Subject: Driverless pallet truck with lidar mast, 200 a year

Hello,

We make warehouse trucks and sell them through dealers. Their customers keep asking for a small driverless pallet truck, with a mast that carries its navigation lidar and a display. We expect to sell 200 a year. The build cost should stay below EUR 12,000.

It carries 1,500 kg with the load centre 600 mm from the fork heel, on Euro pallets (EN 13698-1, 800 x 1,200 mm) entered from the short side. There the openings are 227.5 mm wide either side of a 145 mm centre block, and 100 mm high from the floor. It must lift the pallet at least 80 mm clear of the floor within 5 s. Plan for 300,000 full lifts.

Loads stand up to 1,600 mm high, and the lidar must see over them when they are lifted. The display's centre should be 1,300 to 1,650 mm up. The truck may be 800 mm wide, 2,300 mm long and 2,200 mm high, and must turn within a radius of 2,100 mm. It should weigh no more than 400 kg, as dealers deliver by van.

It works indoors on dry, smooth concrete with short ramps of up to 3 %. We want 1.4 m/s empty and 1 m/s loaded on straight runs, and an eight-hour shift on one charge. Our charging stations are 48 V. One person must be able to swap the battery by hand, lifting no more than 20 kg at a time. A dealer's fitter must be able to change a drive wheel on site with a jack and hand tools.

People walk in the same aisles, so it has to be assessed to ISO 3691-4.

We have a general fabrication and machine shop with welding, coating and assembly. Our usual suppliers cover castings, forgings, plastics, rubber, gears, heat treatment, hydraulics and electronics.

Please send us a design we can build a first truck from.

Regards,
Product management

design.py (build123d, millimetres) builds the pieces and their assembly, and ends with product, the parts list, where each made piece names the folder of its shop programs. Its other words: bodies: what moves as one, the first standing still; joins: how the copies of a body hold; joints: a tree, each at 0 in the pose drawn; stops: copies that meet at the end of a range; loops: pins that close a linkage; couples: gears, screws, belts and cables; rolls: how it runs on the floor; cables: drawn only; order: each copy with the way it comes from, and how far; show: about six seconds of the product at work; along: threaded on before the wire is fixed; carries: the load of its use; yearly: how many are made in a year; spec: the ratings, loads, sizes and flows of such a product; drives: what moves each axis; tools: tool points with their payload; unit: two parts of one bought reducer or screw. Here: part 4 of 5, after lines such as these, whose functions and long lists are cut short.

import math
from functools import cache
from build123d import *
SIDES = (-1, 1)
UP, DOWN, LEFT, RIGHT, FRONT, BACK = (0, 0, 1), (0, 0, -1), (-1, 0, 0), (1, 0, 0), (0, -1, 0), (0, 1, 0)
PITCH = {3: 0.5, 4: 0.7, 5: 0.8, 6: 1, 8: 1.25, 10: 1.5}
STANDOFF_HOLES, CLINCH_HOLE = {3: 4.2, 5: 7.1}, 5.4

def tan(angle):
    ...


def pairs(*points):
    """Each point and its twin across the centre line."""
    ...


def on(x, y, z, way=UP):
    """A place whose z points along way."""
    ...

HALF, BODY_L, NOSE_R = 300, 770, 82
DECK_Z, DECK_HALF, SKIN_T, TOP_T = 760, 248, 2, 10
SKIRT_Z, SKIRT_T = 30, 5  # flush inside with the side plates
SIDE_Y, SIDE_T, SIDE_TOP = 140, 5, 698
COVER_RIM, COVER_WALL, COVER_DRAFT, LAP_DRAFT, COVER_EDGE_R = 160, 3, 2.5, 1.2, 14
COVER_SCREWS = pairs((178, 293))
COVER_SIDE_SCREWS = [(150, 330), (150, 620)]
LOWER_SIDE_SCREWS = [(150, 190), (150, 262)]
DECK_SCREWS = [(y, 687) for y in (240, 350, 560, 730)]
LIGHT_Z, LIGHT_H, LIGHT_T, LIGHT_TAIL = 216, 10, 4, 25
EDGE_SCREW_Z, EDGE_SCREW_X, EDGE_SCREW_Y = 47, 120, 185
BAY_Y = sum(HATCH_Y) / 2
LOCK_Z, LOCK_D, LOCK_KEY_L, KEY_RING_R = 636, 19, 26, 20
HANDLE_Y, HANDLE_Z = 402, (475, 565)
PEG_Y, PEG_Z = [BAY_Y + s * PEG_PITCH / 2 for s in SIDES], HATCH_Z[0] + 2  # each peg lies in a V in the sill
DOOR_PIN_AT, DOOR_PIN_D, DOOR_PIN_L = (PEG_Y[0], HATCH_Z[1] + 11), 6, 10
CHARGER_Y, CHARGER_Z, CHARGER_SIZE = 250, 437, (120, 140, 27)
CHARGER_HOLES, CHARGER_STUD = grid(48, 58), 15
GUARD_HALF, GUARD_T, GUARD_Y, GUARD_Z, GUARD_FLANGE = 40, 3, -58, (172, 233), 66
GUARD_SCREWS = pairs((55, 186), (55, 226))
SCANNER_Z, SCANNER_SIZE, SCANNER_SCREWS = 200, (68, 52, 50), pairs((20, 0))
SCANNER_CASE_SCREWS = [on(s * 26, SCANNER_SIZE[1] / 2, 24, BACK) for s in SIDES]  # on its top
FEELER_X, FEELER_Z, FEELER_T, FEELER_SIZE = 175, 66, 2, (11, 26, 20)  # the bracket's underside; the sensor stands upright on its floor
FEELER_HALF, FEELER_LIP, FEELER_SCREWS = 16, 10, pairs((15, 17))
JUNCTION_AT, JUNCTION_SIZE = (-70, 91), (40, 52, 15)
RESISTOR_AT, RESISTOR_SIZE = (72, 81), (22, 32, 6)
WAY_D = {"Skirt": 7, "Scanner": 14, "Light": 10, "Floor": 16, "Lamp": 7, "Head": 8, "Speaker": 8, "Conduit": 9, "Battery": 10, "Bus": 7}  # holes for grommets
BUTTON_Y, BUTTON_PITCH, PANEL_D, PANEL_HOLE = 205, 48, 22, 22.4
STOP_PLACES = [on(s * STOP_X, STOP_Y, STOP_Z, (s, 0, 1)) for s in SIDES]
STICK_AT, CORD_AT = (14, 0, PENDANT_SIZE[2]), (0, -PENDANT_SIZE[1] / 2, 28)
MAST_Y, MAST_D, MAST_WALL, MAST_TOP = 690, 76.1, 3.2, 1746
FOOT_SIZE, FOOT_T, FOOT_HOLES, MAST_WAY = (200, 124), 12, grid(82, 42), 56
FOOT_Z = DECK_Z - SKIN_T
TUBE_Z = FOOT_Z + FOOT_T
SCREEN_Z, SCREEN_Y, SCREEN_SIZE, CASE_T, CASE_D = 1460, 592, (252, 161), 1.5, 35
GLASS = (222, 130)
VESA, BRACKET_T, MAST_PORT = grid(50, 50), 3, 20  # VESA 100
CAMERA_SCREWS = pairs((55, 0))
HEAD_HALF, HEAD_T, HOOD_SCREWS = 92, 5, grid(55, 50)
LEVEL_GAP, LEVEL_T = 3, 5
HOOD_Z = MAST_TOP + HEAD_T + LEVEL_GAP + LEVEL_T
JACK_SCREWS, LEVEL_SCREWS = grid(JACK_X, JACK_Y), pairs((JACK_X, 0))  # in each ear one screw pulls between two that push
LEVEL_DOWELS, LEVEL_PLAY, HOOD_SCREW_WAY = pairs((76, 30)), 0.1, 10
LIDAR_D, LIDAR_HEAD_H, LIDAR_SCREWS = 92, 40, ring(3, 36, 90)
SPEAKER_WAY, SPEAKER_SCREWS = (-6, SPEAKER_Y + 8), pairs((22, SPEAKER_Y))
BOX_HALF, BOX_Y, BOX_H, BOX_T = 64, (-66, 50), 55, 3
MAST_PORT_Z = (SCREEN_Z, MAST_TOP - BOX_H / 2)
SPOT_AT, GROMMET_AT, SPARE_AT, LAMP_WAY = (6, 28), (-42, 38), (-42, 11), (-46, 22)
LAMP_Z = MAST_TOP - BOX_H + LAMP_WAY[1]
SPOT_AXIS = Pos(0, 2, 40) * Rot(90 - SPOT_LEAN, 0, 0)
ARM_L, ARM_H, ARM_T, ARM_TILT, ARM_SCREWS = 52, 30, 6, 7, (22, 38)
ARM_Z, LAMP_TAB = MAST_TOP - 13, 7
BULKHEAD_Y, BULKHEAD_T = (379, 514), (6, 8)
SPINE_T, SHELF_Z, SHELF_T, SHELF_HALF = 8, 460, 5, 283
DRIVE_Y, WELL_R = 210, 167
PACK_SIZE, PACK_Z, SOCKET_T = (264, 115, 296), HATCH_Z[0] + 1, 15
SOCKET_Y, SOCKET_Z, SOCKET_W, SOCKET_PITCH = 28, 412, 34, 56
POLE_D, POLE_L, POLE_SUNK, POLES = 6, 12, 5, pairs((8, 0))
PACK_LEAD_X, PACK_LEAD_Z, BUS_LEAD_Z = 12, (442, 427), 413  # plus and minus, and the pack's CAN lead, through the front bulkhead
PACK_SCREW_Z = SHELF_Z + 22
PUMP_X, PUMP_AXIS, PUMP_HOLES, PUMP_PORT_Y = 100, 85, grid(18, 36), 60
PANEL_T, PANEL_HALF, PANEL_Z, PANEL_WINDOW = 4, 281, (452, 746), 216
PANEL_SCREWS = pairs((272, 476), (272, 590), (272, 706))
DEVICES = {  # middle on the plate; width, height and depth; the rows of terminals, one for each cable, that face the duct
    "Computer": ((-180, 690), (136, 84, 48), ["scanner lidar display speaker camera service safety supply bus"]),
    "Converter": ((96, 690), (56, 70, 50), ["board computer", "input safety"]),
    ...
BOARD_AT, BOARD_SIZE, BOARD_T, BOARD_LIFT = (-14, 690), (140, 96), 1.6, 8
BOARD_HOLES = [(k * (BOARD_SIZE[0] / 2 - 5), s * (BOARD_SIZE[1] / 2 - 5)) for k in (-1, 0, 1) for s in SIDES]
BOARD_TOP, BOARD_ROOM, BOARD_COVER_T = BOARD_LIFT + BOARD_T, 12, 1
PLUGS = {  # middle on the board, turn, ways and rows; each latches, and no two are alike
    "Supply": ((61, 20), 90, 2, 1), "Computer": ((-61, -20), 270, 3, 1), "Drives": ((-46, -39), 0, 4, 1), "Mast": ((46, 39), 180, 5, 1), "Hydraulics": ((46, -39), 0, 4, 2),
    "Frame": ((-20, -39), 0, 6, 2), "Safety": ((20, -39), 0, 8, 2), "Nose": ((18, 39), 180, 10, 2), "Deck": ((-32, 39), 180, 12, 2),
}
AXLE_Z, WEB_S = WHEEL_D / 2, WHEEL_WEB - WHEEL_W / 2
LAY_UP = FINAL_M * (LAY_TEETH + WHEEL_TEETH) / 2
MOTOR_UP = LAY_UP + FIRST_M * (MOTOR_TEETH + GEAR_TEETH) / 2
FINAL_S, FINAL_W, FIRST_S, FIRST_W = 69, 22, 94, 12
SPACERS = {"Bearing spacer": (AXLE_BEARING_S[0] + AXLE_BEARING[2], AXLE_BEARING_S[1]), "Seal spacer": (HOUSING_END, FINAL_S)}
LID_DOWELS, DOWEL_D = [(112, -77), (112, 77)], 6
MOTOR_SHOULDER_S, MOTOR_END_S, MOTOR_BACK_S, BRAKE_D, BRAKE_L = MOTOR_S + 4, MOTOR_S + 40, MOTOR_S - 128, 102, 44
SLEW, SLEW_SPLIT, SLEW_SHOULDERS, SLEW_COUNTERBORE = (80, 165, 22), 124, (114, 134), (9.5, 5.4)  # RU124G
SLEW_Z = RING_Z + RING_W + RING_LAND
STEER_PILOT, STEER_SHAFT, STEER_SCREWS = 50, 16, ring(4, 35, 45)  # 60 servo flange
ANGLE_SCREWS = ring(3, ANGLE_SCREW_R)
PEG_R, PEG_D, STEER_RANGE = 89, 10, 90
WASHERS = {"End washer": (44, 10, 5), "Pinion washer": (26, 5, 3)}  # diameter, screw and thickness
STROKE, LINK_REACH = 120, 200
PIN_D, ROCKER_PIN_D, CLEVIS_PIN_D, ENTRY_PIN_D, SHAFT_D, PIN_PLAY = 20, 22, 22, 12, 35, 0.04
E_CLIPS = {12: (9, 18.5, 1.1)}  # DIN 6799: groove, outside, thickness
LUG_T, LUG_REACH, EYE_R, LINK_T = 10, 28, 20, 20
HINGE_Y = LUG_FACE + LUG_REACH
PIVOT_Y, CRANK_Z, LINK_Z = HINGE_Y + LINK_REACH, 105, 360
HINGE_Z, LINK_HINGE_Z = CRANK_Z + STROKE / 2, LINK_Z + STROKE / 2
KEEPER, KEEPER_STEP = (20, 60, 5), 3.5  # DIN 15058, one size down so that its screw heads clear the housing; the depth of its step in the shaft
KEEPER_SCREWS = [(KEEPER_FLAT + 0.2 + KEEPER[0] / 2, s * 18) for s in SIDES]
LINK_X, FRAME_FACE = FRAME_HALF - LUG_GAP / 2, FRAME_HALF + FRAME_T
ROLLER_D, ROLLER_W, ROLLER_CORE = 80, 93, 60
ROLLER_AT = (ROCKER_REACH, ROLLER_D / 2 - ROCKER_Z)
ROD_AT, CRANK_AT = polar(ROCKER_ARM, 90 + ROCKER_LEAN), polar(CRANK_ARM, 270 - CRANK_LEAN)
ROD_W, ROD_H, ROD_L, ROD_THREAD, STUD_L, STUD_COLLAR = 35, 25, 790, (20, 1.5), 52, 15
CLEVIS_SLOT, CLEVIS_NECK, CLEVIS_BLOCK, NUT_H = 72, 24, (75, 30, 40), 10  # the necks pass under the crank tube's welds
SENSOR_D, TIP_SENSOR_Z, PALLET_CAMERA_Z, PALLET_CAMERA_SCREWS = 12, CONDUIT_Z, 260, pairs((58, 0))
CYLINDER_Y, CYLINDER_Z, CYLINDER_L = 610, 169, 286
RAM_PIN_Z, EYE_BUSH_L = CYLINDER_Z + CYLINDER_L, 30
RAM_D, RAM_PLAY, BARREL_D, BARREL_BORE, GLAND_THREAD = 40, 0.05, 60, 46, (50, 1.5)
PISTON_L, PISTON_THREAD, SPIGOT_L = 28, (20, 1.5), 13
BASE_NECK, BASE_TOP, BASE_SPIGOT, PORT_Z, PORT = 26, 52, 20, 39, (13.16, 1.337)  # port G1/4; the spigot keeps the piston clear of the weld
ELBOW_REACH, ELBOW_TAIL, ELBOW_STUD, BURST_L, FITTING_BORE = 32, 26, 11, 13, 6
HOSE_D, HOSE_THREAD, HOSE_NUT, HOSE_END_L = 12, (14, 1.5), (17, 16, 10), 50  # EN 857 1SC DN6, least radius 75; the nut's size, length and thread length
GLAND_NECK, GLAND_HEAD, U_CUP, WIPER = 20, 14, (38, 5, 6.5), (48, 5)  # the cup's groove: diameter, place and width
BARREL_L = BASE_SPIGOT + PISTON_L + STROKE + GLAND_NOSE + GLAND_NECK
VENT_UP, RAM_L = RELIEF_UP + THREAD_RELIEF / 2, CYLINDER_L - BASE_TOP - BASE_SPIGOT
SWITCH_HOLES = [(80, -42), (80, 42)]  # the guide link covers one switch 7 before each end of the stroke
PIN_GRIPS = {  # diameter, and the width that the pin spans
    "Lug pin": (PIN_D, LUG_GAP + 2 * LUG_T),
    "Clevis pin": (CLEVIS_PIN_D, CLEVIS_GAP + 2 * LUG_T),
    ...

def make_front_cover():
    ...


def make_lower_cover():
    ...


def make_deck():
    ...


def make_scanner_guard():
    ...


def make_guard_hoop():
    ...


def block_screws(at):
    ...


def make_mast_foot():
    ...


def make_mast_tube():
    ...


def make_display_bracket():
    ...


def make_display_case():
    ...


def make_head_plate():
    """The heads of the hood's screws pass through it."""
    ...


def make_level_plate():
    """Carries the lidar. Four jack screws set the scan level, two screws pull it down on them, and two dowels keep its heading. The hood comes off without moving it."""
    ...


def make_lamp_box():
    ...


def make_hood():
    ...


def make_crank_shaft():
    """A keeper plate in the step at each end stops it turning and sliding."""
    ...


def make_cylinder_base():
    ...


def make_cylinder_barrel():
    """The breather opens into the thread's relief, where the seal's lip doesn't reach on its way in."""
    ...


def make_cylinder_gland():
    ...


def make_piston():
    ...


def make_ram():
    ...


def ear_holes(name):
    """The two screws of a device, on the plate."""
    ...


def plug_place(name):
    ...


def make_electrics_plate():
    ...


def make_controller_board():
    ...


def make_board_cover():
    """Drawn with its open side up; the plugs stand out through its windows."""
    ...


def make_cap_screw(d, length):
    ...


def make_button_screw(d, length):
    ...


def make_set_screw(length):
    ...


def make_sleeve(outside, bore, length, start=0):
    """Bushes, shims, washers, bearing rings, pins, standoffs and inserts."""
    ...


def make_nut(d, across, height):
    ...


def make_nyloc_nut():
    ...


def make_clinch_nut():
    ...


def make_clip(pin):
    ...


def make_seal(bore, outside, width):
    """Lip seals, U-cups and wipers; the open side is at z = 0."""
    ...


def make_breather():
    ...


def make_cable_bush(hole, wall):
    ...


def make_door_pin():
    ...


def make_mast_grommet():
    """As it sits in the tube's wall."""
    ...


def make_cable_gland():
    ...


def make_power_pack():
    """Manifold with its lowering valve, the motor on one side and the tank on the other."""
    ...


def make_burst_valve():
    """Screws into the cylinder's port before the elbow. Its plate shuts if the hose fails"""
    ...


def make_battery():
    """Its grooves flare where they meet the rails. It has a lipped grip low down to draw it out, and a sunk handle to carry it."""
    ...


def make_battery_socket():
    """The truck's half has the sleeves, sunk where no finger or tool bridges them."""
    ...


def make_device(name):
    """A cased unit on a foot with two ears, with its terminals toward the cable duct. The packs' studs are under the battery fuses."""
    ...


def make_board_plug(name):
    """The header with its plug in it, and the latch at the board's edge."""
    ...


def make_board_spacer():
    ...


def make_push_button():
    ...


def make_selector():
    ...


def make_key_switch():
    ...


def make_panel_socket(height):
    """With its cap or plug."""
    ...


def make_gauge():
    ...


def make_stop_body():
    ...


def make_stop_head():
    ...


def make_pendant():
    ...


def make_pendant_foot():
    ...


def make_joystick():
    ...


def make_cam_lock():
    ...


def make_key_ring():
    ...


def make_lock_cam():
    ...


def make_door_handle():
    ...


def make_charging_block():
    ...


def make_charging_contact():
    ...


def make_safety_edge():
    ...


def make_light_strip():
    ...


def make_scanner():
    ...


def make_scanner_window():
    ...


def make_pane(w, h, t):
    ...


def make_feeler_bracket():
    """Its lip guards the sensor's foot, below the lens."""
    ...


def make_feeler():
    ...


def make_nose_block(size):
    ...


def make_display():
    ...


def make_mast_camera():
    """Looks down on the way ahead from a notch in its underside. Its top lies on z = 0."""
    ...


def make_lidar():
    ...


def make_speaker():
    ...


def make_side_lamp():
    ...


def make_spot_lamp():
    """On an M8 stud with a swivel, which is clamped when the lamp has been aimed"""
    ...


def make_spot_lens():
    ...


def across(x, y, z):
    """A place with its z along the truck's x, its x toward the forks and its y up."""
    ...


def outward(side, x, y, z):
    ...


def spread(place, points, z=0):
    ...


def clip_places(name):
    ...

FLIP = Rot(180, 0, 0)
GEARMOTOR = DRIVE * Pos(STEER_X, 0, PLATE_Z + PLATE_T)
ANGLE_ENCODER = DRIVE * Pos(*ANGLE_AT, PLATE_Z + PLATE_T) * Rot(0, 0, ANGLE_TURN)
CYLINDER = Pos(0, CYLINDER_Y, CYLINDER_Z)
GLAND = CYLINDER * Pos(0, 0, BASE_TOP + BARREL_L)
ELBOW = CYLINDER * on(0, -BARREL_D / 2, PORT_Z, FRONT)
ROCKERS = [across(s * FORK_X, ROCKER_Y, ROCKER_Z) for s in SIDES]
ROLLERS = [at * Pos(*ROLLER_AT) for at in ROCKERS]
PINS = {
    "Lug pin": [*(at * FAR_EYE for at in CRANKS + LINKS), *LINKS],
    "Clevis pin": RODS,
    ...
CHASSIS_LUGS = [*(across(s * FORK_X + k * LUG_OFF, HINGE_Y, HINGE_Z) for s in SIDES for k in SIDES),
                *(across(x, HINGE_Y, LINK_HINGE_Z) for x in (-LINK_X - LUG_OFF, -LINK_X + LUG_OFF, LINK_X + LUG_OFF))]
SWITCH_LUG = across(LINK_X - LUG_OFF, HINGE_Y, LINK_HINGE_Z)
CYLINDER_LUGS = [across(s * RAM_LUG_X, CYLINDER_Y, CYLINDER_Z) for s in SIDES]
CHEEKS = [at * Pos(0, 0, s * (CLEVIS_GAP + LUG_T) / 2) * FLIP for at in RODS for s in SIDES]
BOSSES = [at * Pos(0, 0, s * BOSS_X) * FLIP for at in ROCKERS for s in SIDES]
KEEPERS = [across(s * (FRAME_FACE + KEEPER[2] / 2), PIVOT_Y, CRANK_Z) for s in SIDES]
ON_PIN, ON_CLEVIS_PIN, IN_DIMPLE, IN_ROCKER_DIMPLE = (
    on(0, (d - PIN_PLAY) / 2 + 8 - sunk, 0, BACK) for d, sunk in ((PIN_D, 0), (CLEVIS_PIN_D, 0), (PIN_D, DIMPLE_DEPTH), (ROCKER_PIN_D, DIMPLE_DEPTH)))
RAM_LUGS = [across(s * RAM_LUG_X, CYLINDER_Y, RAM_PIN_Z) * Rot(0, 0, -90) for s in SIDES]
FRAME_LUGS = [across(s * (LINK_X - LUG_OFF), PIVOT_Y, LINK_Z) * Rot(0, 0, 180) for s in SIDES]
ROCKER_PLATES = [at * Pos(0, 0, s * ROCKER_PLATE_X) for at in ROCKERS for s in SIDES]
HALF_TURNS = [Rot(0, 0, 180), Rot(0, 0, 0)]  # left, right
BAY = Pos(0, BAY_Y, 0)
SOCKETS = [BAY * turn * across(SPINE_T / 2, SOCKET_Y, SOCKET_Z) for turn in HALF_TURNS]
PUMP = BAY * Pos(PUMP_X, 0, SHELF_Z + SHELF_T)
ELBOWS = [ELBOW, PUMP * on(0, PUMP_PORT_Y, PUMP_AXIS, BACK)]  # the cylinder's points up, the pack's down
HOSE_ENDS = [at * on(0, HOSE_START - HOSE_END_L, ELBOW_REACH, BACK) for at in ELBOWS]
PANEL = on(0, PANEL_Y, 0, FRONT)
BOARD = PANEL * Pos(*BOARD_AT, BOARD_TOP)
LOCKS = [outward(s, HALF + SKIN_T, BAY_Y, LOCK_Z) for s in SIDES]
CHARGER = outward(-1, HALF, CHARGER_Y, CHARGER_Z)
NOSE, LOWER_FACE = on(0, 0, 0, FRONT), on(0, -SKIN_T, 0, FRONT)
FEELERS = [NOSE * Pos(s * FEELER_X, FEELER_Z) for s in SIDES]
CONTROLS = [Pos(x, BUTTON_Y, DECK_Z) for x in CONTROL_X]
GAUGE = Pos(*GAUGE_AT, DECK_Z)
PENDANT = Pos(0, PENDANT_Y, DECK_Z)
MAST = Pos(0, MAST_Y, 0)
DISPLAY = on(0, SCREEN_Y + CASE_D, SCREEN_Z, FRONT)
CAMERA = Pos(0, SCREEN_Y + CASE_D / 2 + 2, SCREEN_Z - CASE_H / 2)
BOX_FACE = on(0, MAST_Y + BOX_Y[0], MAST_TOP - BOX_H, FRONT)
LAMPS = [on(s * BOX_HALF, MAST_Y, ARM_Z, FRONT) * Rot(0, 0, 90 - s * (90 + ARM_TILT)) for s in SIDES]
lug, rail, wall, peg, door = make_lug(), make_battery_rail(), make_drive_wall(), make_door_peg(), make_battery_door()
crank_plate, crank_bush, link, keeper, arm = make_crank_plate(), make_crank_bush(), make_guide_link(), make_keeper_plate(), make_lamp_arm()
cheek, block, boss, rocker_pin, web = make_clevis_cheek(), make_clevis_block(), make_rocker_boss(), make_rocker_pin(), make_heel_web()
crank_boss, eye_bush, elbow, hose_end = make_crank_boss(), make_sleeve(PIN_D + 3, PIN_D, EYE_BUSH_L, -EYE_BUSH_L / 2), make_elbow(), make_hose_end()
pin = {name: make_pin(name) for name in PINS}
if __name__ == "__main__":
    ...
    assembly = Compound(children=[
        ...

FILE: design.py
        *[at * Pos(0, 0, s * (ROLLER_W / 2 + 1)) * make_sleeve(28, PIN_D, 2, -1) for at in ROLLERS for s in SIDES],  # Roller shim
        *[at * pin["Lug pin"] for at in PINS["Lug pin"]],  # Lug pin
        *[at * pin["Clevis pin"] for at in PINS["Clevis pin"]],  # Clevis pin
        *[at * pin["Cylinder pin"] for at in PINS["Cylinder pin"]],  # Cylinder pin
        *[at * FLIP * rocker_pin for at in ROCKERS],  # Rocker pin
        *[at * pin["Roller axle"] for at in PINS["Roller axle"]],  # Roller axle
        *[at * pin["Entry pin"] for at in PINS["Entry pin"]],  # Entry pin
        across(0, PIVOT_Y, CRANK_Z) * make_crank_shaft(),  # Crank shaft-1
        *[at * keeper for at in KEEPERS],  # Keeper plate
        *[outward(s, FRAME_FACE + KEEPER[2], PIVOT_Y + y, CRANK_Z + z) * make_button_screw(8, 12) for s in SIDES for y, z in KEEPER_SCREWS],  # Keeper screw, thread lock
        *[at * ON_PIN * make_set_screw(8) for at in (*CHASSIS_LUGS, *RAM_LUGS, *FRAME_LUGS, *(at * Pos(*ROLLER_AT) for at in ROCKER_PLATES))],  # Pin set screw, thread lock
        *[at * Rot(0, 0, -90) * ON_PIN * make_set_screw(8) for at in CYLINDER_LUGS],  # Cylinder set screw, thread lock
        *[at * ON_CLEVIS_PIN * make_set_screw(8) for at in CHEEKS],  # Clevis set screw, thread lock
        *[at * Pos(*ROD_AT) * IN_DIMPLE * make_set_screw(8) for at in ROCKER_PLATES],  # Rod set screw, thread lock
        *[at * IN_ROCKER_DIMPLE * make_set_screw(8) for at in BOSSES],  # Rocker set screw, thread lock
        *[at * make_clip(PIN_D) for at in clip_places("Lug pin")],  # Lug pin clip
        *[at * make_clip(CLEVIS_PIN_D) for at in clip_places("Clevis pin")],  # Clevis pin clip
        *[at * make_clip(PIN_D) for at in clip_places("Cylinder pin")],  # Cylinder pin clip
        *[at * make_clip(PIN_D) for at in clip_places("Roller axle")],  # Roller axle clip
        *[at * make_clip(ENTRY_PIN_D) for at in clip_places("Entry pin")],  # Entry pin clip
        *[at * make_sleeve(SENSOR_D, 0, 40, -40) for at in spread(SWITCH_LUG, SWITCH_HOLES, LUG_T / 2 - 0.5)],  # Lift end switch
        *[at * make_nut(SENSOR_D, 18, 6) for at in spread(SWITCH_LUG, SWITCH_HOLES, -LUG_T / 2 - 6)],  # Sensor nut
        # hydraulics
        CYLINDER * make_cylinder_base(),  # Cylinder base-1
        CYLINDER * Pos(0, 0, BASE_TOP) * make_cylinder_barrel(),  # Cylinder barrel-1
        CYLINDER * Pos(0, 0, BASE_TOP + BASE_SPIGOT) * make_ram(),  # Ram-1
        CYLINDER * Pos(0, 0, BASE_TOP + BASE_SPIGOT) * make_piston(),  # Piston-1
        *[at * eye_bush for at in PINS["Cylinder pin"]],  # Cylinder bush
        GLAND * make_cylinder_gland(),  # Cylinder gland-1
        CYLINDER * on(0, BARREL_D / 2, BASE_TOP + VENT_UP, BACK) * make_breather(),  # Breather-1
        CYLINDER * Pos(0, 0, BASE_TOP + BASE_SPIGOT + U_CUP[1] + 0.5) * make_seal(U_CUP[0] - 0.4, BARREL_BORE + 0.6, U_CUP[2] - 0.5),  # Piston seal-1
        GLAND * Pos(0, 0, GLAND_HEAD) * FLIP * make_seal(RAM_D - RAM_PLAY, *WIPER),  # Wiper-1
        ELBOW * Pos(0, 0, -ELBOW_STUD - 1) * make_burst_valve(),  # Burst valve-1
        *[at * elbow for at in ELBOWS],  # Hose elbow
        *[at * hose_end for at in HOSE_ENDS],  # Hose end
        PUMP * make_power_pack(),  # Power pack-1
        *[at * FLIP * make_button_screw(6, 16) for at in spread(PUMP, PUMP_HOLES, -SHELF_T)],  # Power pack screw
        # batteries and electrics
        *[BAY * turn * Pos(SPINE_T / 2 + SOCKET_T, 0, PACK_Z) * make_battery() for turn in HALF_TURNS],  # Battery
        *[outward(s, SHELF_HALF + 3, BAY_Y, PACK_SCREW_Z) * make_cap_screw(5, 8) for s in SIDES],  # Battery screw
        *[at * make_battery_socket() for at in SOCKETS],  # Battery socket
        *[pole * make_sleeve(POLE_D + 2, POLE_D, POLE_L + 1 - POLE_SUNK, -POLE_L - 1) for at in SOCKETS for pole in spread(at, POLES, SOCKET_T)],  # Battery contact
        *[pole * make_sleeve(POLE_D, 0, 2 * POLE_L, -POLE_L) for at in SOCKETS for pole in spread(at, POLES, SOCKET_T)],  # Battery pin
        *[on(x, BULKHEAD_Y[0], z, FRONT) * make_cable_bush(WAY_D["Battery"], BULKHEAD_T[0]) for x, z in pairs(*((PACK_LEAD_X, z) for z in PACK_LEAD_Z))],  # Battery grommet
        *[on(x, BULKHEAD_Y[0], z, FRONT) * make_cable_bush(WAY_D["Bus"], BULKHEAD_T[0]) for x, z in pairs((PACK_LEAD_X, BUS_LEAD_Z))],  # Bus grommet
        *[at * Pos(0, s * SOCKET_PITCH / 2, 6) * make_cap_screw(5, 12) for at in SOCKETS for s in SIDES],  # Socket screw
        Pos(0, BULKHEAD_Y[0], 0) * make_electrics_plate(),  # Electrics plate-1
        *[at * make_cap_screw(5, 12) for at in spread(PANEL, PANEL_SCREWS)],  # Electrics plate screw, thread lock
        PANEL * Pos(*DEVICES["Computer"][0]) * make_device("Computer"),  # Computer-1
        PANEL * Pos(*DEVICES["Converter"][0]) * make_device("Converter"),  # Converter-1
        PANEL * Pos(*DEVICES["Safety controller"][0]) * make_device("Safety controller"),  # Safety controller-1
        PANEL * Pos(*DEVICES["Deck connector"][0]) * make_device("Deck connector"),  # Deck connector-1
        PANEL * Pos(*DEVICES["Traction drive"][0]) * make_device("Traction drive"),  # Traction drive-1
        PANEL * Pos(*DEVICES["Steering drive"][0]) * make_device("Steering drive"),  # Steering drive-1
        PANEL * Pos(*DEVICES["Charging diode"][0]) * make_device("Charging diode"),  # Charging diode-1
        PANEL * Pos(*DEVICES["Battery fuses"][0]) * make_device("Battery fuses"),  # Battery fuses-1
        PANEL * Pos(*DEVICES["Main contactor"][0]) * make_device("Main contactor"),  # Main contactor-1
        PANEL * Pos(*DEVICES["Precharge relay"][0]) * make_device("Precharge relay"),  # Precharge relay-1
        PANEL * Pos(*DEVICES["Branch fuses"][0]) * make_device("Branch fuses"),  # Branch fuses-1
        PANEL * Pos(*DEVICES["Pump contactor"][0]) * make_device("Pump contactor"),  # Pump contactor-1
        *[at * make_cap_screw(4, 8) for name in DEVICES for at in spread(PANEL, ear_holes(name), 3)],  # Device screw, thread lock
        PANEL * Pos(*BOARD_AT, BOARD_LIFT) * make_controller_board(),  # Controller board-1

        *[at * make_sleeve(STANDOFF_HOLES[3], 3, BOARD_LIFT + PANEL_T) for at in spread(PANEL * Pos(*BOARD_AT), BOARD_HOLES, -PANEL_T)],  # Board standoff
        BOARD * plug_place("Supply") * make_board_plug("Supply"),  # Supply plug-1
        BOARD * plug_place("Computer") * make_board_plug("Computer"),  # Computer plug-1
        BOARD * plug_place("Drives") * make_board_plug("Drives"),  # Drives plug-1
        BOARD * plug_place("Mast") * make_board_plug("Mast"),  # Mast plug-1
        BOARD * plug_place("Hydraulics") * make_board_plug("Hydraulics"),  # Hydraulics plug-1
        BOARD * plug_place("Frame") * make_board_plug("Frame"),  # Frame plug-1
        BOARD * plug_place("Safety") * make_board_plug("Safety"),  # Safety plug-1
        BOARD * plug_place("Nose") * make_board_plug("Nose"),  # Nose plug-1
        BOARD * plug_place("Deck") * make_board_plug("Deck"),  # Deck plug-1
        *[at * make_board_spacer() for at in spread(BOARD, BOARD_HOLES)],  # Board spacer
        BOARD * Pos(0, 0, BOARD_ROOM + BOARD_COVER_T) * FLIP * make_board_cover(),  # Board cover-1
        *[at * make_cap_screw(3, 6) for at in spread(BOARD, BOARD_HOLES, BOARD_ROOM + BOARD_COVER_T)],  # Board screw
        # nose
        Pos(0, 0, 0) * make_front_cover(),  # Front cover-1
        *[at * make_button_screw(5, 12) for at in spread(NOSE, COVER_SCREWS, COVER_WALL)],  # Cover screw, nylon patch
        *[outward(s, HALF + COVER_WALL + (y + 4 - SIDE_Y) * tan(LAP_DRAFT), y, z) * make_button_screw(5, 12) for s in SIDES for y, z in COVER_SIDE_SCREWS],  # Cover screw, nylon patch
        Pos(0, 0, 0) * make_lower_cover(),  # Lower cover-1
        *[outward(s, HALF + SKIN_T, y, z) * make_button_screw(5, 8) for s in SIDES for y, z in LOWER_SIDE_SCREWS],  # Lower cover screw, thread lock
        *[Pos(s * (HALF - NOSE_R), NOSE_R, LIGHT_Z) * Rot(0, 90 - 90 * s, 0) * make_light_strip() for s in SIDES],  # Light strip
        Pos(0, 0, 0) * make_scanner_guard(),  # Scanner guard-1
        Pos(0, 0, 0) * make_guard_hoop(),  # Guard hoop-1
        *[at * make_cap_screw(5, 12) for at in spread(LOWER_FACE, GUARD_SCREWS, GUARD_T)],  # Guard screw
        LOWER_FACE * Pos(0, SCANNER_Z) * make_scanner(),  # Obstacle scanner-1
        Pos(0, -SKIN_T - SCANNER_SIZE[2] / 2, SCANNER_Z - SCANNER_SIZE[1] / 2) * make_scanner_window(),  # Scanner window-1
        LOWER_FACE * Pos(0, SCANNER_Z, SCANNER_SIZE[2]) * make_pane(36, 20, 1),  # Scanner status pane-1
        *[at * FLIP * make_button_screw(4, 8) for at in spread(NOSE * Pos(0, SCANNER_Z), SCANNER_SCREWS)],  # Scanner screw
        *[LOWER_FACE * Pos(0, SCANNER_Z) * at * make_cap_screw(4, 8) for at in SCANNER_CASE_SCREWS],  # Scanner case screw
        Pos(0, 0, 0) * make_safety_edge(),  # Safety edge-1
        *[on(s * EDGE_SCREW_X, SKIRT_T, EDGE_SCREW_Z, BACK) * make_button_screw(6, 16) for s in SIDES],  # Edge screw
        *[on(s * (HALF - SKIRT_T), EDGE_SCREW_Y, EDGE_SCREW_Z, (-s, 0, 0)) * make_button_screw(6, 16) for s in SIDES],  # Edge screw
        *[at * make_feeler_bracket() for at in FEELERS],  # Low sensor bracket
        *[at * make_feeler() for at in FEELERS],  # Low sensor
        *[screw * make_cap_screw(4, 8) for at in FEELERS for screw in spread(at, FEELER_SCREWS, FEELER_T)],  # Low sensor screw, thread lock
        NOSE * Pos(*JUNCTION_AT) * make_nose_block(JUNCTION_SIZE),  # Edge junction box-1
        NOSE * Pos(*RESISTOR_AT) * make_nose_block(RESISTOR_SIZE),  # Edge end resistor-1
        *[at * make_cap_screw(4, 12) for at in spread(NOSE, block_screws(JUNCTION_AT) + block_screws(RESISTOR_AT), 6)],  # Block screw
        # sides
        *[Pos(x, 0, 0) * door for x in (-HALF - SKIN_T, HALF)],  # Battery door
        *[on(s * HALF, y, PEG_Z, (-s, 0, 0)) * peg for s in SIDES for y in PEG_Y],  # Door peg
        *[on(s * HALF, *DOOR_PIN_AT, (-s, 0, 0)) * make_door_pin() for s in SIDES],  # Door pin
        *[outward(s, HALF + SKIN_T, HANDLE_Y, sum(HANDLE_Z) / 2) * make_door_handle() for s in SIDES],  # Door handle
        *[on(s * HALF, HANDLE_Y, z, (-s, 0, 0)) * make_button_screw(5, 12) for s in SIDES for z in HANDLE_Z],  # Handle screw
        *[at * make_cam_lock() for at in LOCKS],  # Cam lock
        LOCKS[0] * across(0, 0, LOCK_KEY_L - 6 + KEY_RING_R) * make_key_ring(),  # Key ring-1
        *[at * Pos(0, 0, -SKIN_T - 3.5) * make_nut(LOCK_D, 22, 3.5) for at in LOCKS],  # Lock nut
        *[at * make_lock_cam() for at in LOCKS],  # Lock cam
        CHARGER * make_charging_block(),  # Charging block-1
        *[CHARGER * turn * Pos(0, CHARGER_STUD, CHARGER_SIZE[2]) * make_charging_contact() for turn in HALF_TURNS],  # Charging contact
        *[at * make_cap_screw(5, 12) for at in spread(CHARGER, CHARGER_HOLES, 8)],  # Charging block screw
        # deck
        Pos(0, 0, 0) * make_deck(),  # Deck-1
        *[outward(s, HALF + SKIN_T, y, z) * make_button_screw(5, 8) for s in SIDES for y, z in DECK_SCREWS],  # Deck screw, thread lock
        CONTROLS[0] * make_panel_socket(42),  # Pendant socket-1
        CONTROLS[1] * make_panel_socket(8),  # Service socket-1
        CONTROLS[2] * make_selector(),  # Mode selector-1
        *[CONTROLS[k] * make_push_button() for k in (3, 4, 6)],  # Push button
        CONTROLS[5] * make_key_switch(),  # Key switch-1
        GAUGE * make_gauge(),  # Battery gauge-1
        *[at * make_stop_body() for at in STOP_PLACES],  # Emergency stop body
        *[at * make_stop_head() for at in STOP_PLACES],  # Emergency stop button
        *[at * Pos(0, 0, -SKIN_T - 4) * make_nut(PANEL_D, 25, 4) for at in (*CONTROLS, GAUGE, *STOP_PLACES)],  # Panel nut
        PENDANT * make_pendant_foot(),  # Pendant magnet foot-1
        PENDANT * make_pendant(),  # Pendant-1
        PENDANT * Pos(*STICK_AT) * make_joystick(),  # Joystick-1
        # mast
        MAST * Pos(0, 0, FOOT_Z) * make_mast_foot(),  # Mast foot-1
        *[at * make_cap_screw(10, 25) for at in spread(MAST, FOOT_HOLES, TUBE_Z)],  # Mast bolt
        MAST * Pos(0, 0, TUBE_Z) * make_mast_tube(),  # Mast tube-1
        *[MAST * Pos(0, 0, z) * make_mast_grommet() for z in MAST_PORT_Z],  # Mast grommet
        MAST * Pos(0, 0, SCREEN_Z) * make_display_bracket(),  # Display bracket-1
        DISPLAY * make_display_case(),  # Display case-1
        DISPLAY * Pos(0, 0, CASE_T) * make_display(),  # Display-1
        DISPLAY * Pos(0, 0, CASE_T + CASE_D - 0.5) * make_pane(*GLASS, 1),  # Display glass-1
        *[at * FLIP * make_cap_screw(4, 12) for at in spread(DISPLAY, VESA, -BRACKET_T)],  # Display screw
        CAMERA * make_mast_camera(),  # Mast camera-1
        *[at * make_clinch_nut() for at in spread(CAMERA, CAMERA_SCREWS, CASE_T)],  # Camera nut
        *[at * FLIP * make_cap_screw(4, 12) for at in spread(CAMERA, CAMERA_SCREWS, -7)],  # Camera screw
        MAST * Pos(0, 0, MAST_TOP) * make_head_plate(),  # Head plate-1
        MAST * Pos(0, 0, MAST_TOP - BOX_H) * make_lamp_box(),  # Lamp box-1
        *[MAST * turn * on(BOX_HALF, 0, ARM_Z, FRONT) * arm for turn in HALF_TURNS],  # Lamp arm
        *[at * make_side_lamp() for at in LAMPS],  # Side lamp
        *[at * Pos(x, 0, ARM_T / 2) * make_cap_screw(5, 20) for at in LAMPS for x in ARM_SCREWS],  # Lamp screw
        *[at * Pos(x, 0, -ARM_T / 2 - LAMP_TAB) * FLIP * make_nyloc_nut() for at in LAMPS for x in ARM_SCREWS],  # Lamp nut
        *[on(s * BOX_HALF, MAST_Y + LAMP_WAY[0], LAMP_Z, (s, 0, 0)) * make_cable_bush(WAY_D["Lamp"], BOX_T) for s in SIDES],  # Lamp grommet
        MAST * Pos(*SPEAKER_WAY, MAST_TOP) * FLIP * make_cable_bush(WAY_D["Head"], HEAD_T),  # Head grommet-1
        MAST * Pos(*SPEAKER_WAY, HOOD_Z - LEVEL_T) * FLIP * make_cable_bush(WAY_D["Speaker"], LEVEL_T),  # Speaker grommet-1
        BOX_FACE * Pos(*SPOT_AT) * make_spot_lamp(),  # Spot lamp-1
        BOX_FACE * Pos(*SPOT_AT) * SPOT_AXIS * make_spot_lens(),  # Spot lamp lens-1
        BOX_FACE * Pos(*SPOT_AT, -BOX_T - 6.8) * make_nut(8, 13, 6.8),  # Spot lamp nut-1
        BOX_FACE * Pos(*GROMMET_AT) * make_cable_gland(),  # Cable gland-1
        PENDANT * on(*CORD_AT, FRONT) * make_cable_gland(),  # Cable gland-2
        BOX_FACE * Pos(*GROMMET_AT, -BOX_T - 6) * make_nut(12, 18, 6),  # Gland nut-1
        *[at * make_sleeve(DOWEL_D, 0, 20) for at in spread(MAST, LEVEL_DOWELS, MAST_TOP)],  # Level dowel
        MAST * Pos(0, 0, HOOD_Z - LEVEL_T) * make_level_plate(),  # Level plate-1
        *[at * make_cap_screw(5, 16) for at in spread(MAST, JACK_SCREWS, MAST_TOP + HEAD_T + 16)],  # Jack screw
        *[at * make_nut(5, 8, 4.7) for at in spread(MAST, JACK_SCREWS, HOOD_Z)],  # Jack nut
        *[at * make_cap_screw(5, 16) for at in spread(MAST, LEVEL_SCREWS, HOOD_Z)],  # Level screw, thread lock
        MAST * Pos(0, 0, HOOD_Z) * make_lidar(),  # Navigation lidar-1
        MAST * Pos(0, 0, HOOD_Z) * make_speaker(),  # Speaker-1
        *[at * FLIP * make_button_screw(4, 10) for at in spread(MAST, LIDAR_SCREWS + SPEAKER_SCREWS, HOOD_Z - LEVEL_T)],  # Lidar screw
        MAST * Pos(0, 0, HOOD_Z) * make_hood(),  # Hood-1
        *[at * FLIP * make_sleeve(6, 5, 8, -8) for at in spread(MAST, HOOD_SCREWS, HOOD_Z)],  # Hood insert
        *[at * FLIP * make_cap_screw(5, 12) for at in spread(MAST, HOOD_SCREWS, HOOD_Z - LEVEL_T)],  # Hood screw, nylon patch
    ])


# ---------------------------------------------------------------- product
def each(name, count, first=1):
    return [f"{name}-{k}" for k in range(first, first + count)]


def one(*names):
    return [f"{name}-1" for name in names]


def made(name, material, finish):
    return {name: {"folder": name.lower().replace(" ", "_"), "material": material, "finish": finish}}


def unit(bought, parts, **more):
    """A bought unit: its parts with their finish, grams and, if any, threads."""
    return {name: {"bought": bought, "finish": part[0], "grams": part[1], **({"threads": part[2]} if len(part) > 2 else {}), **more} for name, part in parts.items()}


def standard(bought, *names, **more):
    return {name: {"bought": bought, **more} for name in names}


def thread(male, d, start, way, length, pitch=None):
    return {"male": male, "d": d, "pitch": pitch or PITCH[d], "from": list(start), "to": list(Vector(start) + Vector(way) * length)}


def taps(d, points, length):
    return [thread(False, d, (x, y, 0), UP, length) for x, y in points]


def joined(how, first, *others):
    return [[first, other, how] for other in others]


def paired(how, these, those):
    return [[a, b, how] for a, b in zip(these, those)]


def put(copies, way=None, travel=0):
    return {"put": copies if isinstance(copies, list) else [copies], **({"from": list(way), "travel": travel} if way else {})}


def put_sides(name, count, travel, first=1, inward=False):
    """The left copies of a piece from the left, then the right ones from the right."""
    return [put(each(name, count, first + k * count), (-s if inward else s, 0, 0), travel) for k, s in enumerate(SIDES)]


def group(name, way, travel, *steps):
    return [{"group": name, "steps": list(steps)}, put("@" + name, way, travel)]


def bearing(name, k):
    return [f"{name} bearing inner ring-{k}", f"{name} bearing outer ring-{k}"]


def pinned(name, k, way):
    """A pin goes in along its axis; E-clips follow from the side, circlips over the ends."""
    d, grip = PIN_GRIPS[name]
    clips = [put(each(f"{name} clip", 2, 2 * k - 1), BACK, 1.2 * d + 2)] if d in E_CLIPS else put_sides(f"{name} clip", 1, 6, 2 * k - 1)
    return [put(f"{name}-{k}", way, grip + 15), *clips]


def with_clips(name, *numbers):
    return [copy for k in numbers for copy in (f"{name}-{k}", *each(f"{name} clip", 2, 2 * k - 1))]


def hinge(name, on_body, moves, at, axis=RIGHT, **more):
    return {"name": name, "type": "hinge", "on": on_body, "moves": moves, "at": list(at), "axis": list(axis), **more}


GREY, BLACK, STEEL, ZINC = "#b7c7d2 paint", "black plastic", "steel", "zinc steel"
S235, S355, DC01, GEAR_STEEL = "mild steel S235", "structural steel S355", "steel DC01", "case-hardening steel 16MnCr5"
HANDS = ((1, "left", -1), (2, "right", 1))
PANEL_THREAD = [thread(True, PANEL_D, (0, 0, 0), DOWN, 30, 1)]
SENSOR_THREAD = [thread(True, SENSOR_D, (0, 0, 0), DOWN, 40, 1)]

pieces = {}
for material, finish, names in (
    (S235, GREY, ("Floor plate", "Skirt", "Nose band", "Front bulkhead", "Rear bulkhead", "Spine", "Shelf", "Left side plate", "Right side plate", "Rear panel", "Top plate",
                  "Drive wall", "Battery rail", "Mast foot", "Mast tube", "Display bracket", "Head plate", "Level plate", "Lamp box", "Scanner guard", "Guard hoop",
                  "Door peg", "Tip plate", "Tip band", "Entry lug", "Conduit")),
    (S355, GREY, ("Lug", "Switch lug", "Cylinder lug", "Cylinder foot", "Ram foot", "Frame lug", "Back plate", "Heel beam", "Heel web", "Frame side", "Cross beam", "Fork",
                  "Rocker boss", "Lamp arm")),
    (S355, "black paint", ("Crank tube", "Crank plate", "Crank boss", "Guide link", "Clevis cheek", "Clevis block", "Rod bar", "Rod eye", "Rod stud", "Rocker tube", "Rocker plate",
                           "Cylinder base", "Cylinder barrel", "Drive plate", "Pinion housing", "Axle housing")),
    (DC01, GREY, ("Deck", "Lower cover", "Battery door", "Display case")),
    (DC01, ZINC, ("Mudguard", "Board cover", "Guide shim")),
    ("ABS", GREY, ("Front cover", "Hood")),
    ("aluminium 6061-T6", "aluminium", ("Gear case", "Gear lid")),
    (GEAR_STEEL, STEEL, ("Wheel gear", "Lay gear", "Lay shaft", "Motor pinion", "Steering pinion")),
    ("alloy steel 42CrMo4", STEEL, ("Axle", "Ring gear", *SPACERS)),
    ("hardened shaft steel", STEEL, (*PIN_GRIPS, "Rod pin", "Rocker pin", "Crank shaft")),
    ("steel C45", "chrome", ("Ram",)),
    ("steel C45", "blackened steel", ("Angle pinion",)),
    ("cast iron", "cast iron", ("Cylinder gland", "Piston")),
    (S235, ZINC, (*WASHERS, "Electrics plate", "Guide pad", "Keeper plate", "Cable post")),
    ("acetal (POM)", "white plastic", ("Entry roller",)),
    ("FR4", "green plastic", ("Controller board",)),
):
    for name in names:
        pieces |= made(name, material, finish)
pieces["Rod stud"]["threads"] = [thread(True, ROD_THREAD[0], (0, 0, STUD_COLLAR + STUD_L), DOWN, STUD_L - 4, ROD_THREAD[1])]
pieces["Clevis block"]["threads"] = [thread(False, ROD_THREAD[0], (0, 0, 0), UP, CLEVIS_BLOCK[2], ROD_THREAD[1])]
pieces["Ram"]["threads"] = [thread(True, PISTON_THREAD[0], (0, 0, PISTON_L - SPIGOT_L), UP, SPIGOT_L - 3, PISTON_THREAD[1])]
pieces["Piston"]["threads"] = [thread(False, PISTON_THREAD[0], (0, 0, PISTON_L), DOWN, SPIGOT_L + 1, PISTON_THREAD[1])]
pieces["Cylinder gland"]["threads"] = [thread(True, GLAND_THREAD[0], (0, 0, -4), DOWN, GLAND_NECK - 4, GLAND_THREAD[1])]
pieces["Cylinder barrel"]["threads"] = [thread(False, GLAND_THREAD[0], (0, 0, BARREL_L), DOWN, GLAND_NECK + 1, GLAND_THREAD[1])]

pieces |= {
    **standard("ISO4762 M3x6", "Board screw"),
    **standard("ISO4762 M4x8", "Device screw, thread lock", "Cable clip screw, thread lock", "Low sensor screw, thread lock", "Scanner case screw"),
    **standard("ISO4762 M4x12", "Block screw", finish=ZINC),
    **standard("ISO4762 M4x12", "Display screw", "Camera screw", "Mast connector screw"),
    **standard("ISO4762 M4x20", "Angle encoder screw, thread lock"),
    **standard("ISO4762 M5x8", "Battery screw"),
    **standard("ISO4762 M5x12", "Pallet camera screw", "Socket screw", "Electrics plate screw, thread lock", "Charging block screw"),
    **standard("ISO4762 M5x12", "Guard screw", finish="blackened steel"),
    **standard("ISO4762 M5x20", "Lamp screw", finish="blackened steel"),
    **standard("ISO4762 M5x12", "Hood screw, nylon patch"),
    **standard("ISO4762 M5x16", "Pinion screw, thread lock", "Jack screw", "Level screw, thread lock"),
    **standard("ISO4762 M5x25", "Lid screw", "Inner ring screw", "Outer ring screw"),
    **standard("ISO4762 M5x40", "Gearbox screw"),
    **standard("ISO4762 M6x12", "Cable post screw"),
    **standard("ISO4762 M6x20", "Motor screw, thread lock"),
    **standard("ISO7380 M8x12", "Keeper screw, thread lock"),
    **standard("ISO4762 M8x16", "Caster screw, thread lock", "Guide pad screw, thread lock"),
    **standard("ISO4762 M8x20", "Housing screw, thread lock"),
    **standard("ISO4762 M10x25", "Wheel screw, thread lock", "Axle screw, thread lock"),
    **standard("ISO4762 M10x25", "Drive bolt", "Mast bolt", finish="blackened steel"),
    **standard("ISO7380 M4x8", "Scanner screw"),
    **standard("ISO7380 M4x10", "Lidar screw"),
    **standard("ISO7380 M5x8", "Lower cover screw, thread lock", "Deck screw, thread lock"),
    **standard("ISO7380 M5x10", "Mudguard screw, thread lock"),
    **standard("ISO7380 M5x12", "Cover screw, nylon patch", "Handle screw"),
    **standard("ISO7380 M6x16", "Power pack screw", "Edge screw"),
    **standard("ISO10642 M10x35", "Carrier screw, thread lock"),
    **standard("ISO4026 M5x8", "Pin set screw, thread lock", "Cylinder set screw, thread lock", "Clevis set screw, thread lock", "Rocker set screw, thread lock",
               "Rod set screw, thread lock", "Angle set screw, thread lock"),
    **standard("ISO7040 M5", "Lamp nut"),
    **standard("ISO4032 M5", "Jack nut"),
    **standard("ISO4032 M8", "Spot lamp nut"),
    **standard("ISO4035 M12x1", "Sensor nut", "Pallet sensor nut"),
    **standard("ISO4035 M12x1.5", "Gland nut"),
    **standard("ISO4035 M20x1.5", "Rod lock nut"),
    **standard("ISO2338 6x20", "Lid dowel", "Level dowel"),
    **standard("STANDOFF M5x18", "Cover standoff"),
    **standard("STANDOFF M3x12", "Board standoff"),
    **standard("CLINCH M4", "Camera nut"),
    **standard("INSERT M5x8", "Hood insert"),
    **standard("GLAND M12", "Cable gland", finish=BLACK),
    **unit("sintered bronze breather M5", {"Breather": ("bronze", 2, [thread(True, 5, (0, 0, 0), DOWN, 5)])}),
    **standard("DIN6799 9", "Entry pin clip"),
    **unit("sealed ball bearing 6207-2RS, 35 x 72 x 17", {"Axle bearing inner ring": (STEEL, 110), "Axle bearing outer ring": (STEEL, 180)}, material="bearing steel 100Cr6"),
    **unit("sealed double row angular contact ball bearing 3006-2RS, 30 x 55 x 19", {
        "Pinion bearing inner ring": (STEEL, 65), "Pinion bearing outer ring": (STEEL, 95)}, material="bearing steel 100Cr6"),
    **standard("BEARING 6002", "Lay bearing inner ring", "Lay bearing outer ring"),
    **unit("BEARING 6204-2RS", {"Roller bearing inner ring": (STEEL, 36), "Roller bearing outer ring": (STEEL, 70)}, material="bearing steel 100Cr6"),
    **standard("external retaining clip 20 x 1.2, DIN 471", "Lug pin clip", "Cylinder pin clip", "Roller axle clip", material="spring steel", finish="blackened steel", grams=1.3, flexible=True),
    **standard("external retaining clip 22 x 1.2, DIN 471", "Clevis pin clip", material="spring steel", finish="blackened steel", grams=1.5, flexible=True),
    **standard("external retaining clip 30 x 1.5, DIN 471", "Pinion clip", material="spring steel", finish="blackened steel", grams=3.3, flexible=True),
    **unit("parallel key 10 x 8 x 22, DIN 6885 B", {"Wheel gear key": (STEEL, 14)}, material="steel C45"),
    **unit("parallel key 6 x 6 x 12, DIN 6885", {"Gear key": (STEEL, 3)}, material="steel C45"),
    **unit("parallel key 5 x 5 x 25, DIN 6885", {"Pinion key": (STEEL, 5)}, material="steel C45"),
    **unit("spring pin 10 x 32, ISO 8752", {"Steering stop": ("blackened steel", 12)}, material="spring steel"),
    **unit("plain weld stud 6 x 10, ISO 13918", {"Door pin": (GREY, 2)}, material=S235),
    **unit("shim washer 20 x 28 x 2, DIN 988", {"Roller shim": (STEEL, 5)}, material="steel C45"),
    **standard("wrapped plain bush 20 x 23 x 20, PTFE lined", "Link bush", material="phosphor bronze", finish="bronze", grams=15),
    **standard("wrapped plain bush 20 x 23 x 30, PTFE lined", "Cylinder bush", "Rod bush", material="phosphor bronze", finish="bronze", grams=23),
    **standard("wrapped plain bush 22 x 25 x 30, PTFE lined", "Rocker bush", material="phosphor bronze", finish="bronze", grams=25),
    **standard("wrapped plain bush 22 x 25 x 25, PTFE lined", "Clevis bush", material="phosphor bronze", finish="bronze", grams=21),
    **unit("wrapped flanged bush 35 x 39 x 26, PTFE lined", {"Crank bush": ("bronze", 56)}, material="phosphor bronze"),
    **unit("radial shaft seal 45 x 55 x 6", {"Axle seal": ("black rubber", 9)}, material="rubber NBR"),
    **unit("hydraulic U-cup piston seal 38 x 46 x 6", {"Piston seal": ("blue rubber", 3)}, material="rubber NBR"),
    **unit("press-in rod wiper 40 x 48 x 5", {"Wiper": ("black rubber", 5)}, material="rubber NBR"),
    **{k: v for name, d in (*WAY_D.items(), ("Mast", MAST_PORT))
       for k, v in unit(f"push-in rubber grommet for a {d} mm hole", {f"{name} grommet": ("black rubber", round(d / 10))}, material="rubber EPDM").items()},
    **unit("screw-on cable clip for 4 to 5 mm", {"Cable clip": (BLACK, 1)}, material="nylon PA6"),
    **unit("split strain relief insert for a 56 mm hole and cables of 7 and 10 mm", {"Cable grip": ("black rubber", 50)}, material="rubber EPDM"),
    **unit("push-in blanking plug for a 28 mm hole", {"Access plug": ("#b7c7d2 rubber", 2)}, material="rubber EPDM"),
    **unit("long hydraulic elbow R1/4 to M14 x 1.5", {"Hose elbow": (ZINC, 90, [
        thread(True, PORT[0], (0, 0, 0), DOWN, ELBOW_STUD, PORT[1]), thread(True, HOSE_THREAD[0], (0, ELBOW_TAIL, ELBOW_REACH), FRONT, HOSE_NUT[2] + 2, HOSE_THREAD[1])])}, material="steel C45"),
    **unit("crimped hose end DN6 with swivel nut M14 x 1.5", {"Hose end": (ZINC, 55, [thread(False, HOSE_THREAD[0], (0, 0, 0), UP, HOSE_NUT[2], HOSE_THREAD[1])])}, material="steel C45"),
    **unit("screw-in hose burst valve G1/4, shuts at 10 l/min", {"Burst valve": (STEEL, 10, [thread(True, PORT[0], (0, 0, 0), DOWN, BURST_L, PORT[1])])}, material="steel C45"),
    **unit("servo motor 48 V 1000 W 3.2 N m 3000 rpm, 80 flange, with sin/cos safety encoder and 12 N m spring brake with hand release", {
        "Traction motor stator": ("#2b2d30 paint", 2500), "Traction motor rotor": (STEEL, 1200, [thread(False, 5, (0, 0, MOTOR_END_S), DOWN, 16)]),
        "Traction brake": ("aluminium", 1700), "Traction encoder": (BLACK, 120)}),
    **unit("servo motor 48 V 200 W 0.64 N m 3000 rpm with absolute encoder and planetary gearbox 40:1, 60 flange", {
        "Steering gearbox": ("aluminium", 900, taps(5, STEER_SCREWS, 12)), "Steering gearbox output": (STEEL, 450), "Steering motor stator": ("#2b2d30 paint", 700),
        "Steering motor rotor": (STEEL, 300), "Steering encoder": (BLACK, 80)}),
    **unit("safety absolute encoder 24 V, multiturn, two channels, PL d, 58 clamping flange, shaft 10 with a flat", {
        "Steering angle encoder": ("aluminium", 330, taps(4, ANGLE_SCREWS, 8)), "Steering angle encoder shaft": ("stainless steel", 70)}),
    **unit("crossed roller slewing bearing RU124G, 80 x 165 x 22, sealed", {
        "Slewing bearing inner ring": (STEEL, 1100), "Slewing bearing outer ring": (STEEL, 1510)}, material="bearing steel 100Cr6"),
    **unit("antistatic polyurethane drive wheel 230 x 70 on a dished iron core, bore 45, five holes on 80", {"Drive wheel core": ("cast iron", 4900), "Drive tyre": ("#b5361f rubber", 1100)}),
    **unit("polyurethane load roller 80 x 93, 700 kg at 4 km/h, with a steel core for sealed 6204-2RS bearings", {"Load roller core": (STEEL, 1010), "Load roller tyre": ("#b5361f rubber", 240)}),
    **unit("sprung swivel castor 75 x 30, polyurethane, 150 kg", {"Caster plate": (ZINC, 420), "Sprung caster fork": (ZINC, 700), "Caster wheel": ("#b5361f rubber", 350)}),
    **unit("hydraulic power pack 48 V 800 W, 3.4 l/min, 120 bar, with tank, relief, check and lowering valves and a pressure-compensated lowering flow control of 4 l/min", {
        "Power pack": ("#2b2d30 paint", 8500, [*taps(6, PUMP_HOLES, 16), thread(False, PORT[0], (0, PUMP_PORT_Y, PUMP_AXIS), FRONT, ELBOW_STUD + 3, PORT[1])])}),
    **unit("LiFePO4 battery pack 48 V 23 Ah with protection board and thermistor, whose pins are dead until its pilot contact is made and the bus voltage matches", {
        "Battery": ("#30343a paint", 14000), "Battery pin": ("copper", 6)}),
    **unit("touch-proof blind-mate battery socket 48 V 75 A with pilot and CAN contacts", {"Battery socket": ("#d8701c plastic", 80), "Battery contact": ("copper", 2)}),
    **unit("fanless navigation computer 24 V 25 W with Wi-Fi and Ethernet", {"Computer": ("#3a3d42 paint", 800)}),
    **unit("DC-DC converter 48 V to 24 V 200 W, fused", {"Converter": ("aluminium", 350)}),
    **unit("servo drive 48 V 30 A, 75 A peak, CAN, brake output, safe stop and safely limited speed", {"Traction drive": ("#24466e paint", 650)}),
    **unit("servo drive 48 V 10 A, 20 A peak, CAN, safe torque off", {"Steering drive": ("#24466e paint", 350)}),
    **unit("covered battery distributor 80 V with M6 studs, a minus bar and fuses of 80, 3 x 60, 7.5 and 5 A", {"Battery fuses": (BLACK, 480)}),
    **unit("covered fuse block 58 V with M6 studs, a minus bar and fuses of 40, 30 and 15 A", {"Branch fuses": (BLACK, 240)}),
    **unit("ideal diode module 60 V 50 A", {"Charging diode": ("aluminium", 120)}),
    **unit("DC contactor 48 V 100 A with mirror contact, 24 V coil", {"Main contactor": (BLACK, 420)}),
    **unit("precharge relay 48 V with a resistor of 47 ohm 50 W, 24 V coil", {"Precharge relay": (BLACK, 110)}),
    **unit("DC contactor 48 V 50 A, 24 V coil", {"Pump contactor": (BLACK, 300)}),
    **unit("programmable safety controller 24 V, PL d, with relay outputs, edge input, two safe encoder inputs and Ethernet", {"Safety controller": ("yellow plastic", 420)}),
    **unit("keyed and latched connector with 40 poles and Ethernet, on a foot", {"Deck connector": (BLACK, 150)}),
    **unit("keyed and latched bulkhead connector with 12 poles and two Ethernet ports, with its plug", {"Mast connector": (BLACK, 140)}),
    **{k: v for name, (_, _, ways, rows) in PLUGS.items()
       for k, v in unit(f"Micro-Fit 3.0 header with latched plug, {rows} x {ways // rows}", {f"{name} plug": (BLACK, ways / 2)}).items()},
    **unit("hexagon spacer M3 x 12, male and female", {"Board spacer": ("nickel", 2, [thread(True, 3, (0, 0, 0), DOWN, 6), thread(False, 3, (0, 0, BOARD_ROOM), DOWN, 7)])},
           material="brass C360"),
    **unit("inductive safety proximity switch M12, 24 V, 4 mm range, PL d, two tested outputs", {"Lift end switch": ("nickel", 25, SENSOR_THREAD)}),
    **unit("photoelectric sensor M12, 24 V, with test input", {"Fork tip sensor": (BLACK, 25, SENSOR_THREAD)}),
    **unit("photoelectric sensor M12, 24 V, 30 mm range", {"Pallet sensor": (BLACK, 25, [thread(True, SENSOR_D, (0, 0, 8), DOWN, 40, 1)])}),
    **unit("pallet depth camera 24 V 4 W", {"Pallet camera": (BLACK, 120)}),
    **unit("obstacle depth camera 24 V 4 W", {"Mast camera": (GREY, 160)}),
    **unit("safety laser scanner 24 V 4 W, 180 degrees, with switched warning and protective fields, two safe outputs and Ethernet", {
        "Obstacle scanner": ("#aab6bf paint", 260, [*taps(4, SCANNER_SCREWS, 8), *(thread(False, 4, at.position, FRONT, 10) for at in SCANNER_CASE_SCREWS)]),
        "Scanner window": ("#14161f plastic", 40), "Scanner status pane": ("#1d3a3c plastic", 2)}),
    **unit("navigation lidar 24 V 10 W, 360 degrees", {"Navigation lidar": (BLACK, 900, taps(4, LIDAR_SCREWS, 8))}),
    **unit("voice module with speaker and microphone 24 V 5 W", {"Speaker": (BLACK, 90, taps(4, SPEAKER_SCREWS, 8))}),
    **unit("touch display 10.1 inch 24 V 10 W, VESA 100", {"Display": (BLACK, 950, taps(4, VESA, 9)), "Display glass": ("#b4b5a6 plastic", 70)}),
    **unit("LED side line lamp 24 V 3 W", {"Side lamp": (BLACK, 150)}),
    **unit("blue LED spot lamp 24 V 6 W on a swivel stud", {"Spot lamp": ("#1a1f38 plastic", 140, [thread(True, 8, (0, 0, 0), DOWN, 14)]), "Spot lamp lens": ("#1c35d6 plastic", 30)}),
    **unit("self-adhesive LED light strip 24 V 2 W", {"Light strip": ("#f6ece2 plastic", 10)}, material="silicone"),
    **unit("rubber safety edge 34 high, 76 deep in front and 56 at the sides, on an aluminium rail, made to order", {"Safety edge": ("black rubber", 1550, [
        *(thread(False, 6, (s * EDGE_SCREW_X, 0, EDGE_SCREW_Z), FRONT, 12) for s in SIDES), *(thread(False, 6, (s * HALF, EDGE_SCREW_Y, EDGE_SCREW_Z), (s, 0, 0), 12) for s in SIDES)])}),
    **unit("junction box for a safety edge", {"Edge junction box": (BLACK, 30)}),
    **unit("end resistor 8k2 for a safety edge", {"Edge end resistor": (BLACK, 8)}),
    **unit("photoelectric sensor 24 V in a guard bracket", {"Low sensor bracket": (GREY, 30), "Low sensor": (BLACK, 12)}),
    **unit("charging contact block 48 V 50 A", {"Charging block": ("#14a061 plastic", 600), "Charging contact": ("copper", 60)}),
    **unit("bow handle, 90 centres", {"Door handle": (BLACK, 25, taps(5, [(0, z - sum(HANDLE_Z) / 2) for z in HANDLE_Z], 12))}),
    **unit("cam lock M19 with key", {"Cam lock": ("chrome", 45, [thread(True, LOCK_D, (0, 0, 0), DOWN, 20, 1), thread(True, 8, (0, 0, -20), DOWN, 8)]),
                                      "Key ring": ("chrome", 8)}),
    **unit("thin nut M19 x 1", {"Lock nut": (ZINC, 4, [thread(False, LOCK_D, (0, 0, 0), UP, 3.5, 1)])}),
    **unit("cranked cam for a cam lock", {"Lock cam": (ZINC, 30, [thread(False, 8, (0, 0, -20), DOWN, 6)])}),
    **unit("panel nut M22 x 1", {"Panel nut": ("nickel", 5, [thread(False, PANEL_D, (0, 0, 0), UP, 4, 1)])}),
    **unit("push button 22 mm, 24 V", {"Push button": ("stainless steel", 25, PANEL_THREAD)}),
    **unit("selector switch 22 mm, 24 V", {"Mode selector": (BLACK, 25, PANEL_THREAD)}),
    **unit("key switch 22 mm, 48 V", {"Key switch": ("stainless steel", 45, PANEL_THREAD)}),
    **unit("keyed panel socket 22 mm with plug", {"Pendant socket": (BLACK, 35, PANEL_THREAD)}),
    **unit("Ethernet panel socket 22 mm with cap", {"Service socket": (BLACK, 20, PANEL_THREAD)}),
    **unit("battery gauge with buzzer, 24 V", {"Battery gauge": ("#2c3848 plastic", 70, PANEL_THREAD)}),
    **unit("emergency stop button 22 mm, two channels", {"Emergency stop body": ("yellow plastic", 40, PANEL_THREAD), "Emergency stop button": ("#c4202a plastic", 15)}),
    **unit("joystick pendant with a magnet foot", {
        "Pendant": ("#c4d6de plastic", 220, [thread(False, PANEL_D, STICK_AT, DOWN, 32, 1), thread(False, 12, CORD_AT, BACK, 10, 1.5)]),
        "Pendant magnet foot": (BLACK, 120), "Joystick": (BLACK, 90, PANEL_THREAD)}),
}

bodies = {
    "chassis": [],
    "steering": [*one("Gear case", "Gear lid", "Axle housing", "Axle seal", "Mudguard", "Traction motor stator", "Traction brake", "Traction encoder", "Ring gear", "Steering stop",
                      "Slewing bearing inner ring", "Cable grip"),
                 *each("Axle bearing outer ring", 2), *each("Lay bearing outer ring", 2), *each("Motor screw, thread lock", 4), *each("Lid dowel", 2), *each("Lid screw", 8),
                 *each("Housing screw, thread lock", 6), *each("Mudguard screw, thread lock", 2), *each("Carrier screw, thread lock", 4), *each("Inner ring screw", 10)],
    "drive wheel": [*one("Axle", "Drive wheel core", "Drive tyre", "Wheel gear key", "Wheel gear", "End washer", "Axle screw, thread lock", *SPACERS),
                    *each("Wheel screw, thread lock", 5), *each("Axle bearing inner ring", 2)],
    "lay shaft": [*one("Lay shaft", "Lay gear", "Gear key"), *each("Lay bearing inner ring", 2)],
    "traction rotor": [*one("Traction motor rotor", "Motor pinion", "Pinion washer", "Pinion screw, thread lock"), "Gear key-2"],
    "steering pinion": one("Steering gearbox output", "Pinion key", "Steering pinion", "Pinion bearing inner ring", "Pinion clip"),
    "steering rotor": one("Steering motor rotor"),
    "angle pinion": one("Steering angle encoder shaft", "Angle pinion", "Angle set screw, thread lock"),
    "cylinder": one("Cylinder base", "Cylinder barrel", "Cylinder gland", "Cylinder bush", "Breather", "Wiper", "Burst valve", "Hose elbow", "Hose end"),
    "ram": [*one("Ram", "Piston", "Piston seal"), "Cylinder bush-2"],
    "crank": ["Crank tube-1", *each("Crank plate", 2), *each("Crank boss", 2), *each("Crank bush", 2), *each("Link bush", 2), *each("Clevis bush", 4)],
    "forks": [*one("Back plate", "Heel beam", "Cross beam", "Ram foot", "Crank shaft", "Pallet camera", "Pallet sensor", "Pallet sensor nut"), *each("Lug", 2, 8), *each("Pin set screw, thread lock", 4, 8),
              *each("Cable clip", 7), *each("Cable clip screw, thread lock", 7),
              *(copy for name in ("Entry lug", "Conduit grommet", "Rocker boss", "Rocker set screw, thread lock", "Keeper screw, thread lock") for copy in each(name, 4)),
              *(copy for name in ("Frame side", "Frame lug", "Heel web", "Fork", "Conduit", "Tip plate", "Tip band", "Rocker pin", "Keeper plate", "Fork tip sensor", "Sensor nut",
                                  "Pallet camera screw") for copy in each(name, 2)),
              *with_clips("Lug pin", 5, 6), *with_clips("Cylinder pin", 2), *with_clips("Entry pin", 1, 2)],
}
# The locks, the lift-off doors, the sliding packs, the buttons and the casters' sprung arms have no joints here
joints = [
    hinge("steer", "chassis", "steering", (0, DRIVE_Y, SLEW_Z + SLEW[2] / 2), UP, range=[-STEER_RANGE, STEER_RANGE]),  # the stops stand 1.5 degrees beyond
    hinge("traction", "steering", "drive wheel", (0, DRIVE_Y, AXLE_Z)),
    hinge("lay shaft", "steering", "lay shaft", (-FINAL_S, DRIVE_Y, AXLE_Z + LAY_UP)),
    hinge("traction rotor", "steering", "traction rotor", (0, DRIVE_Y, AXLE_Z + MOTOR_UP)),
    hinge("steering pinion", "chassis", "steering pinion", GEARMOTOR.position, UP),
    hinge("steering rotor", "chassis", "steering rotor", (GEARMOTOR * Pos(0, 0, 125)).position, UP),
    hinge("angle pinion", "chassis", "angle pinion", ANGLE_ENCODER.position, UP),
    hinge("cylinder swing", "chassis", "cylinder", CYLINDER.position),
    {"name": "lift", "type": "slide", "on": "cylinder", "moves": "ram", "at": list(GLAND.position), "axis": list(UP), "range": [0, STROKE]},
    hinge("crank", "chassis", "crank", (0, HINGE_Y, HINGE_Z)),
    hinge("crank shaft", "crank", "forks", (0, PIVOT_Y, CRANK_Z)),
]
loops = [{"between": ["ram", "forks"], "at": [0, CYLINDER_Y, RAM_PIN_Z], "axis": list(RIGHT)}]
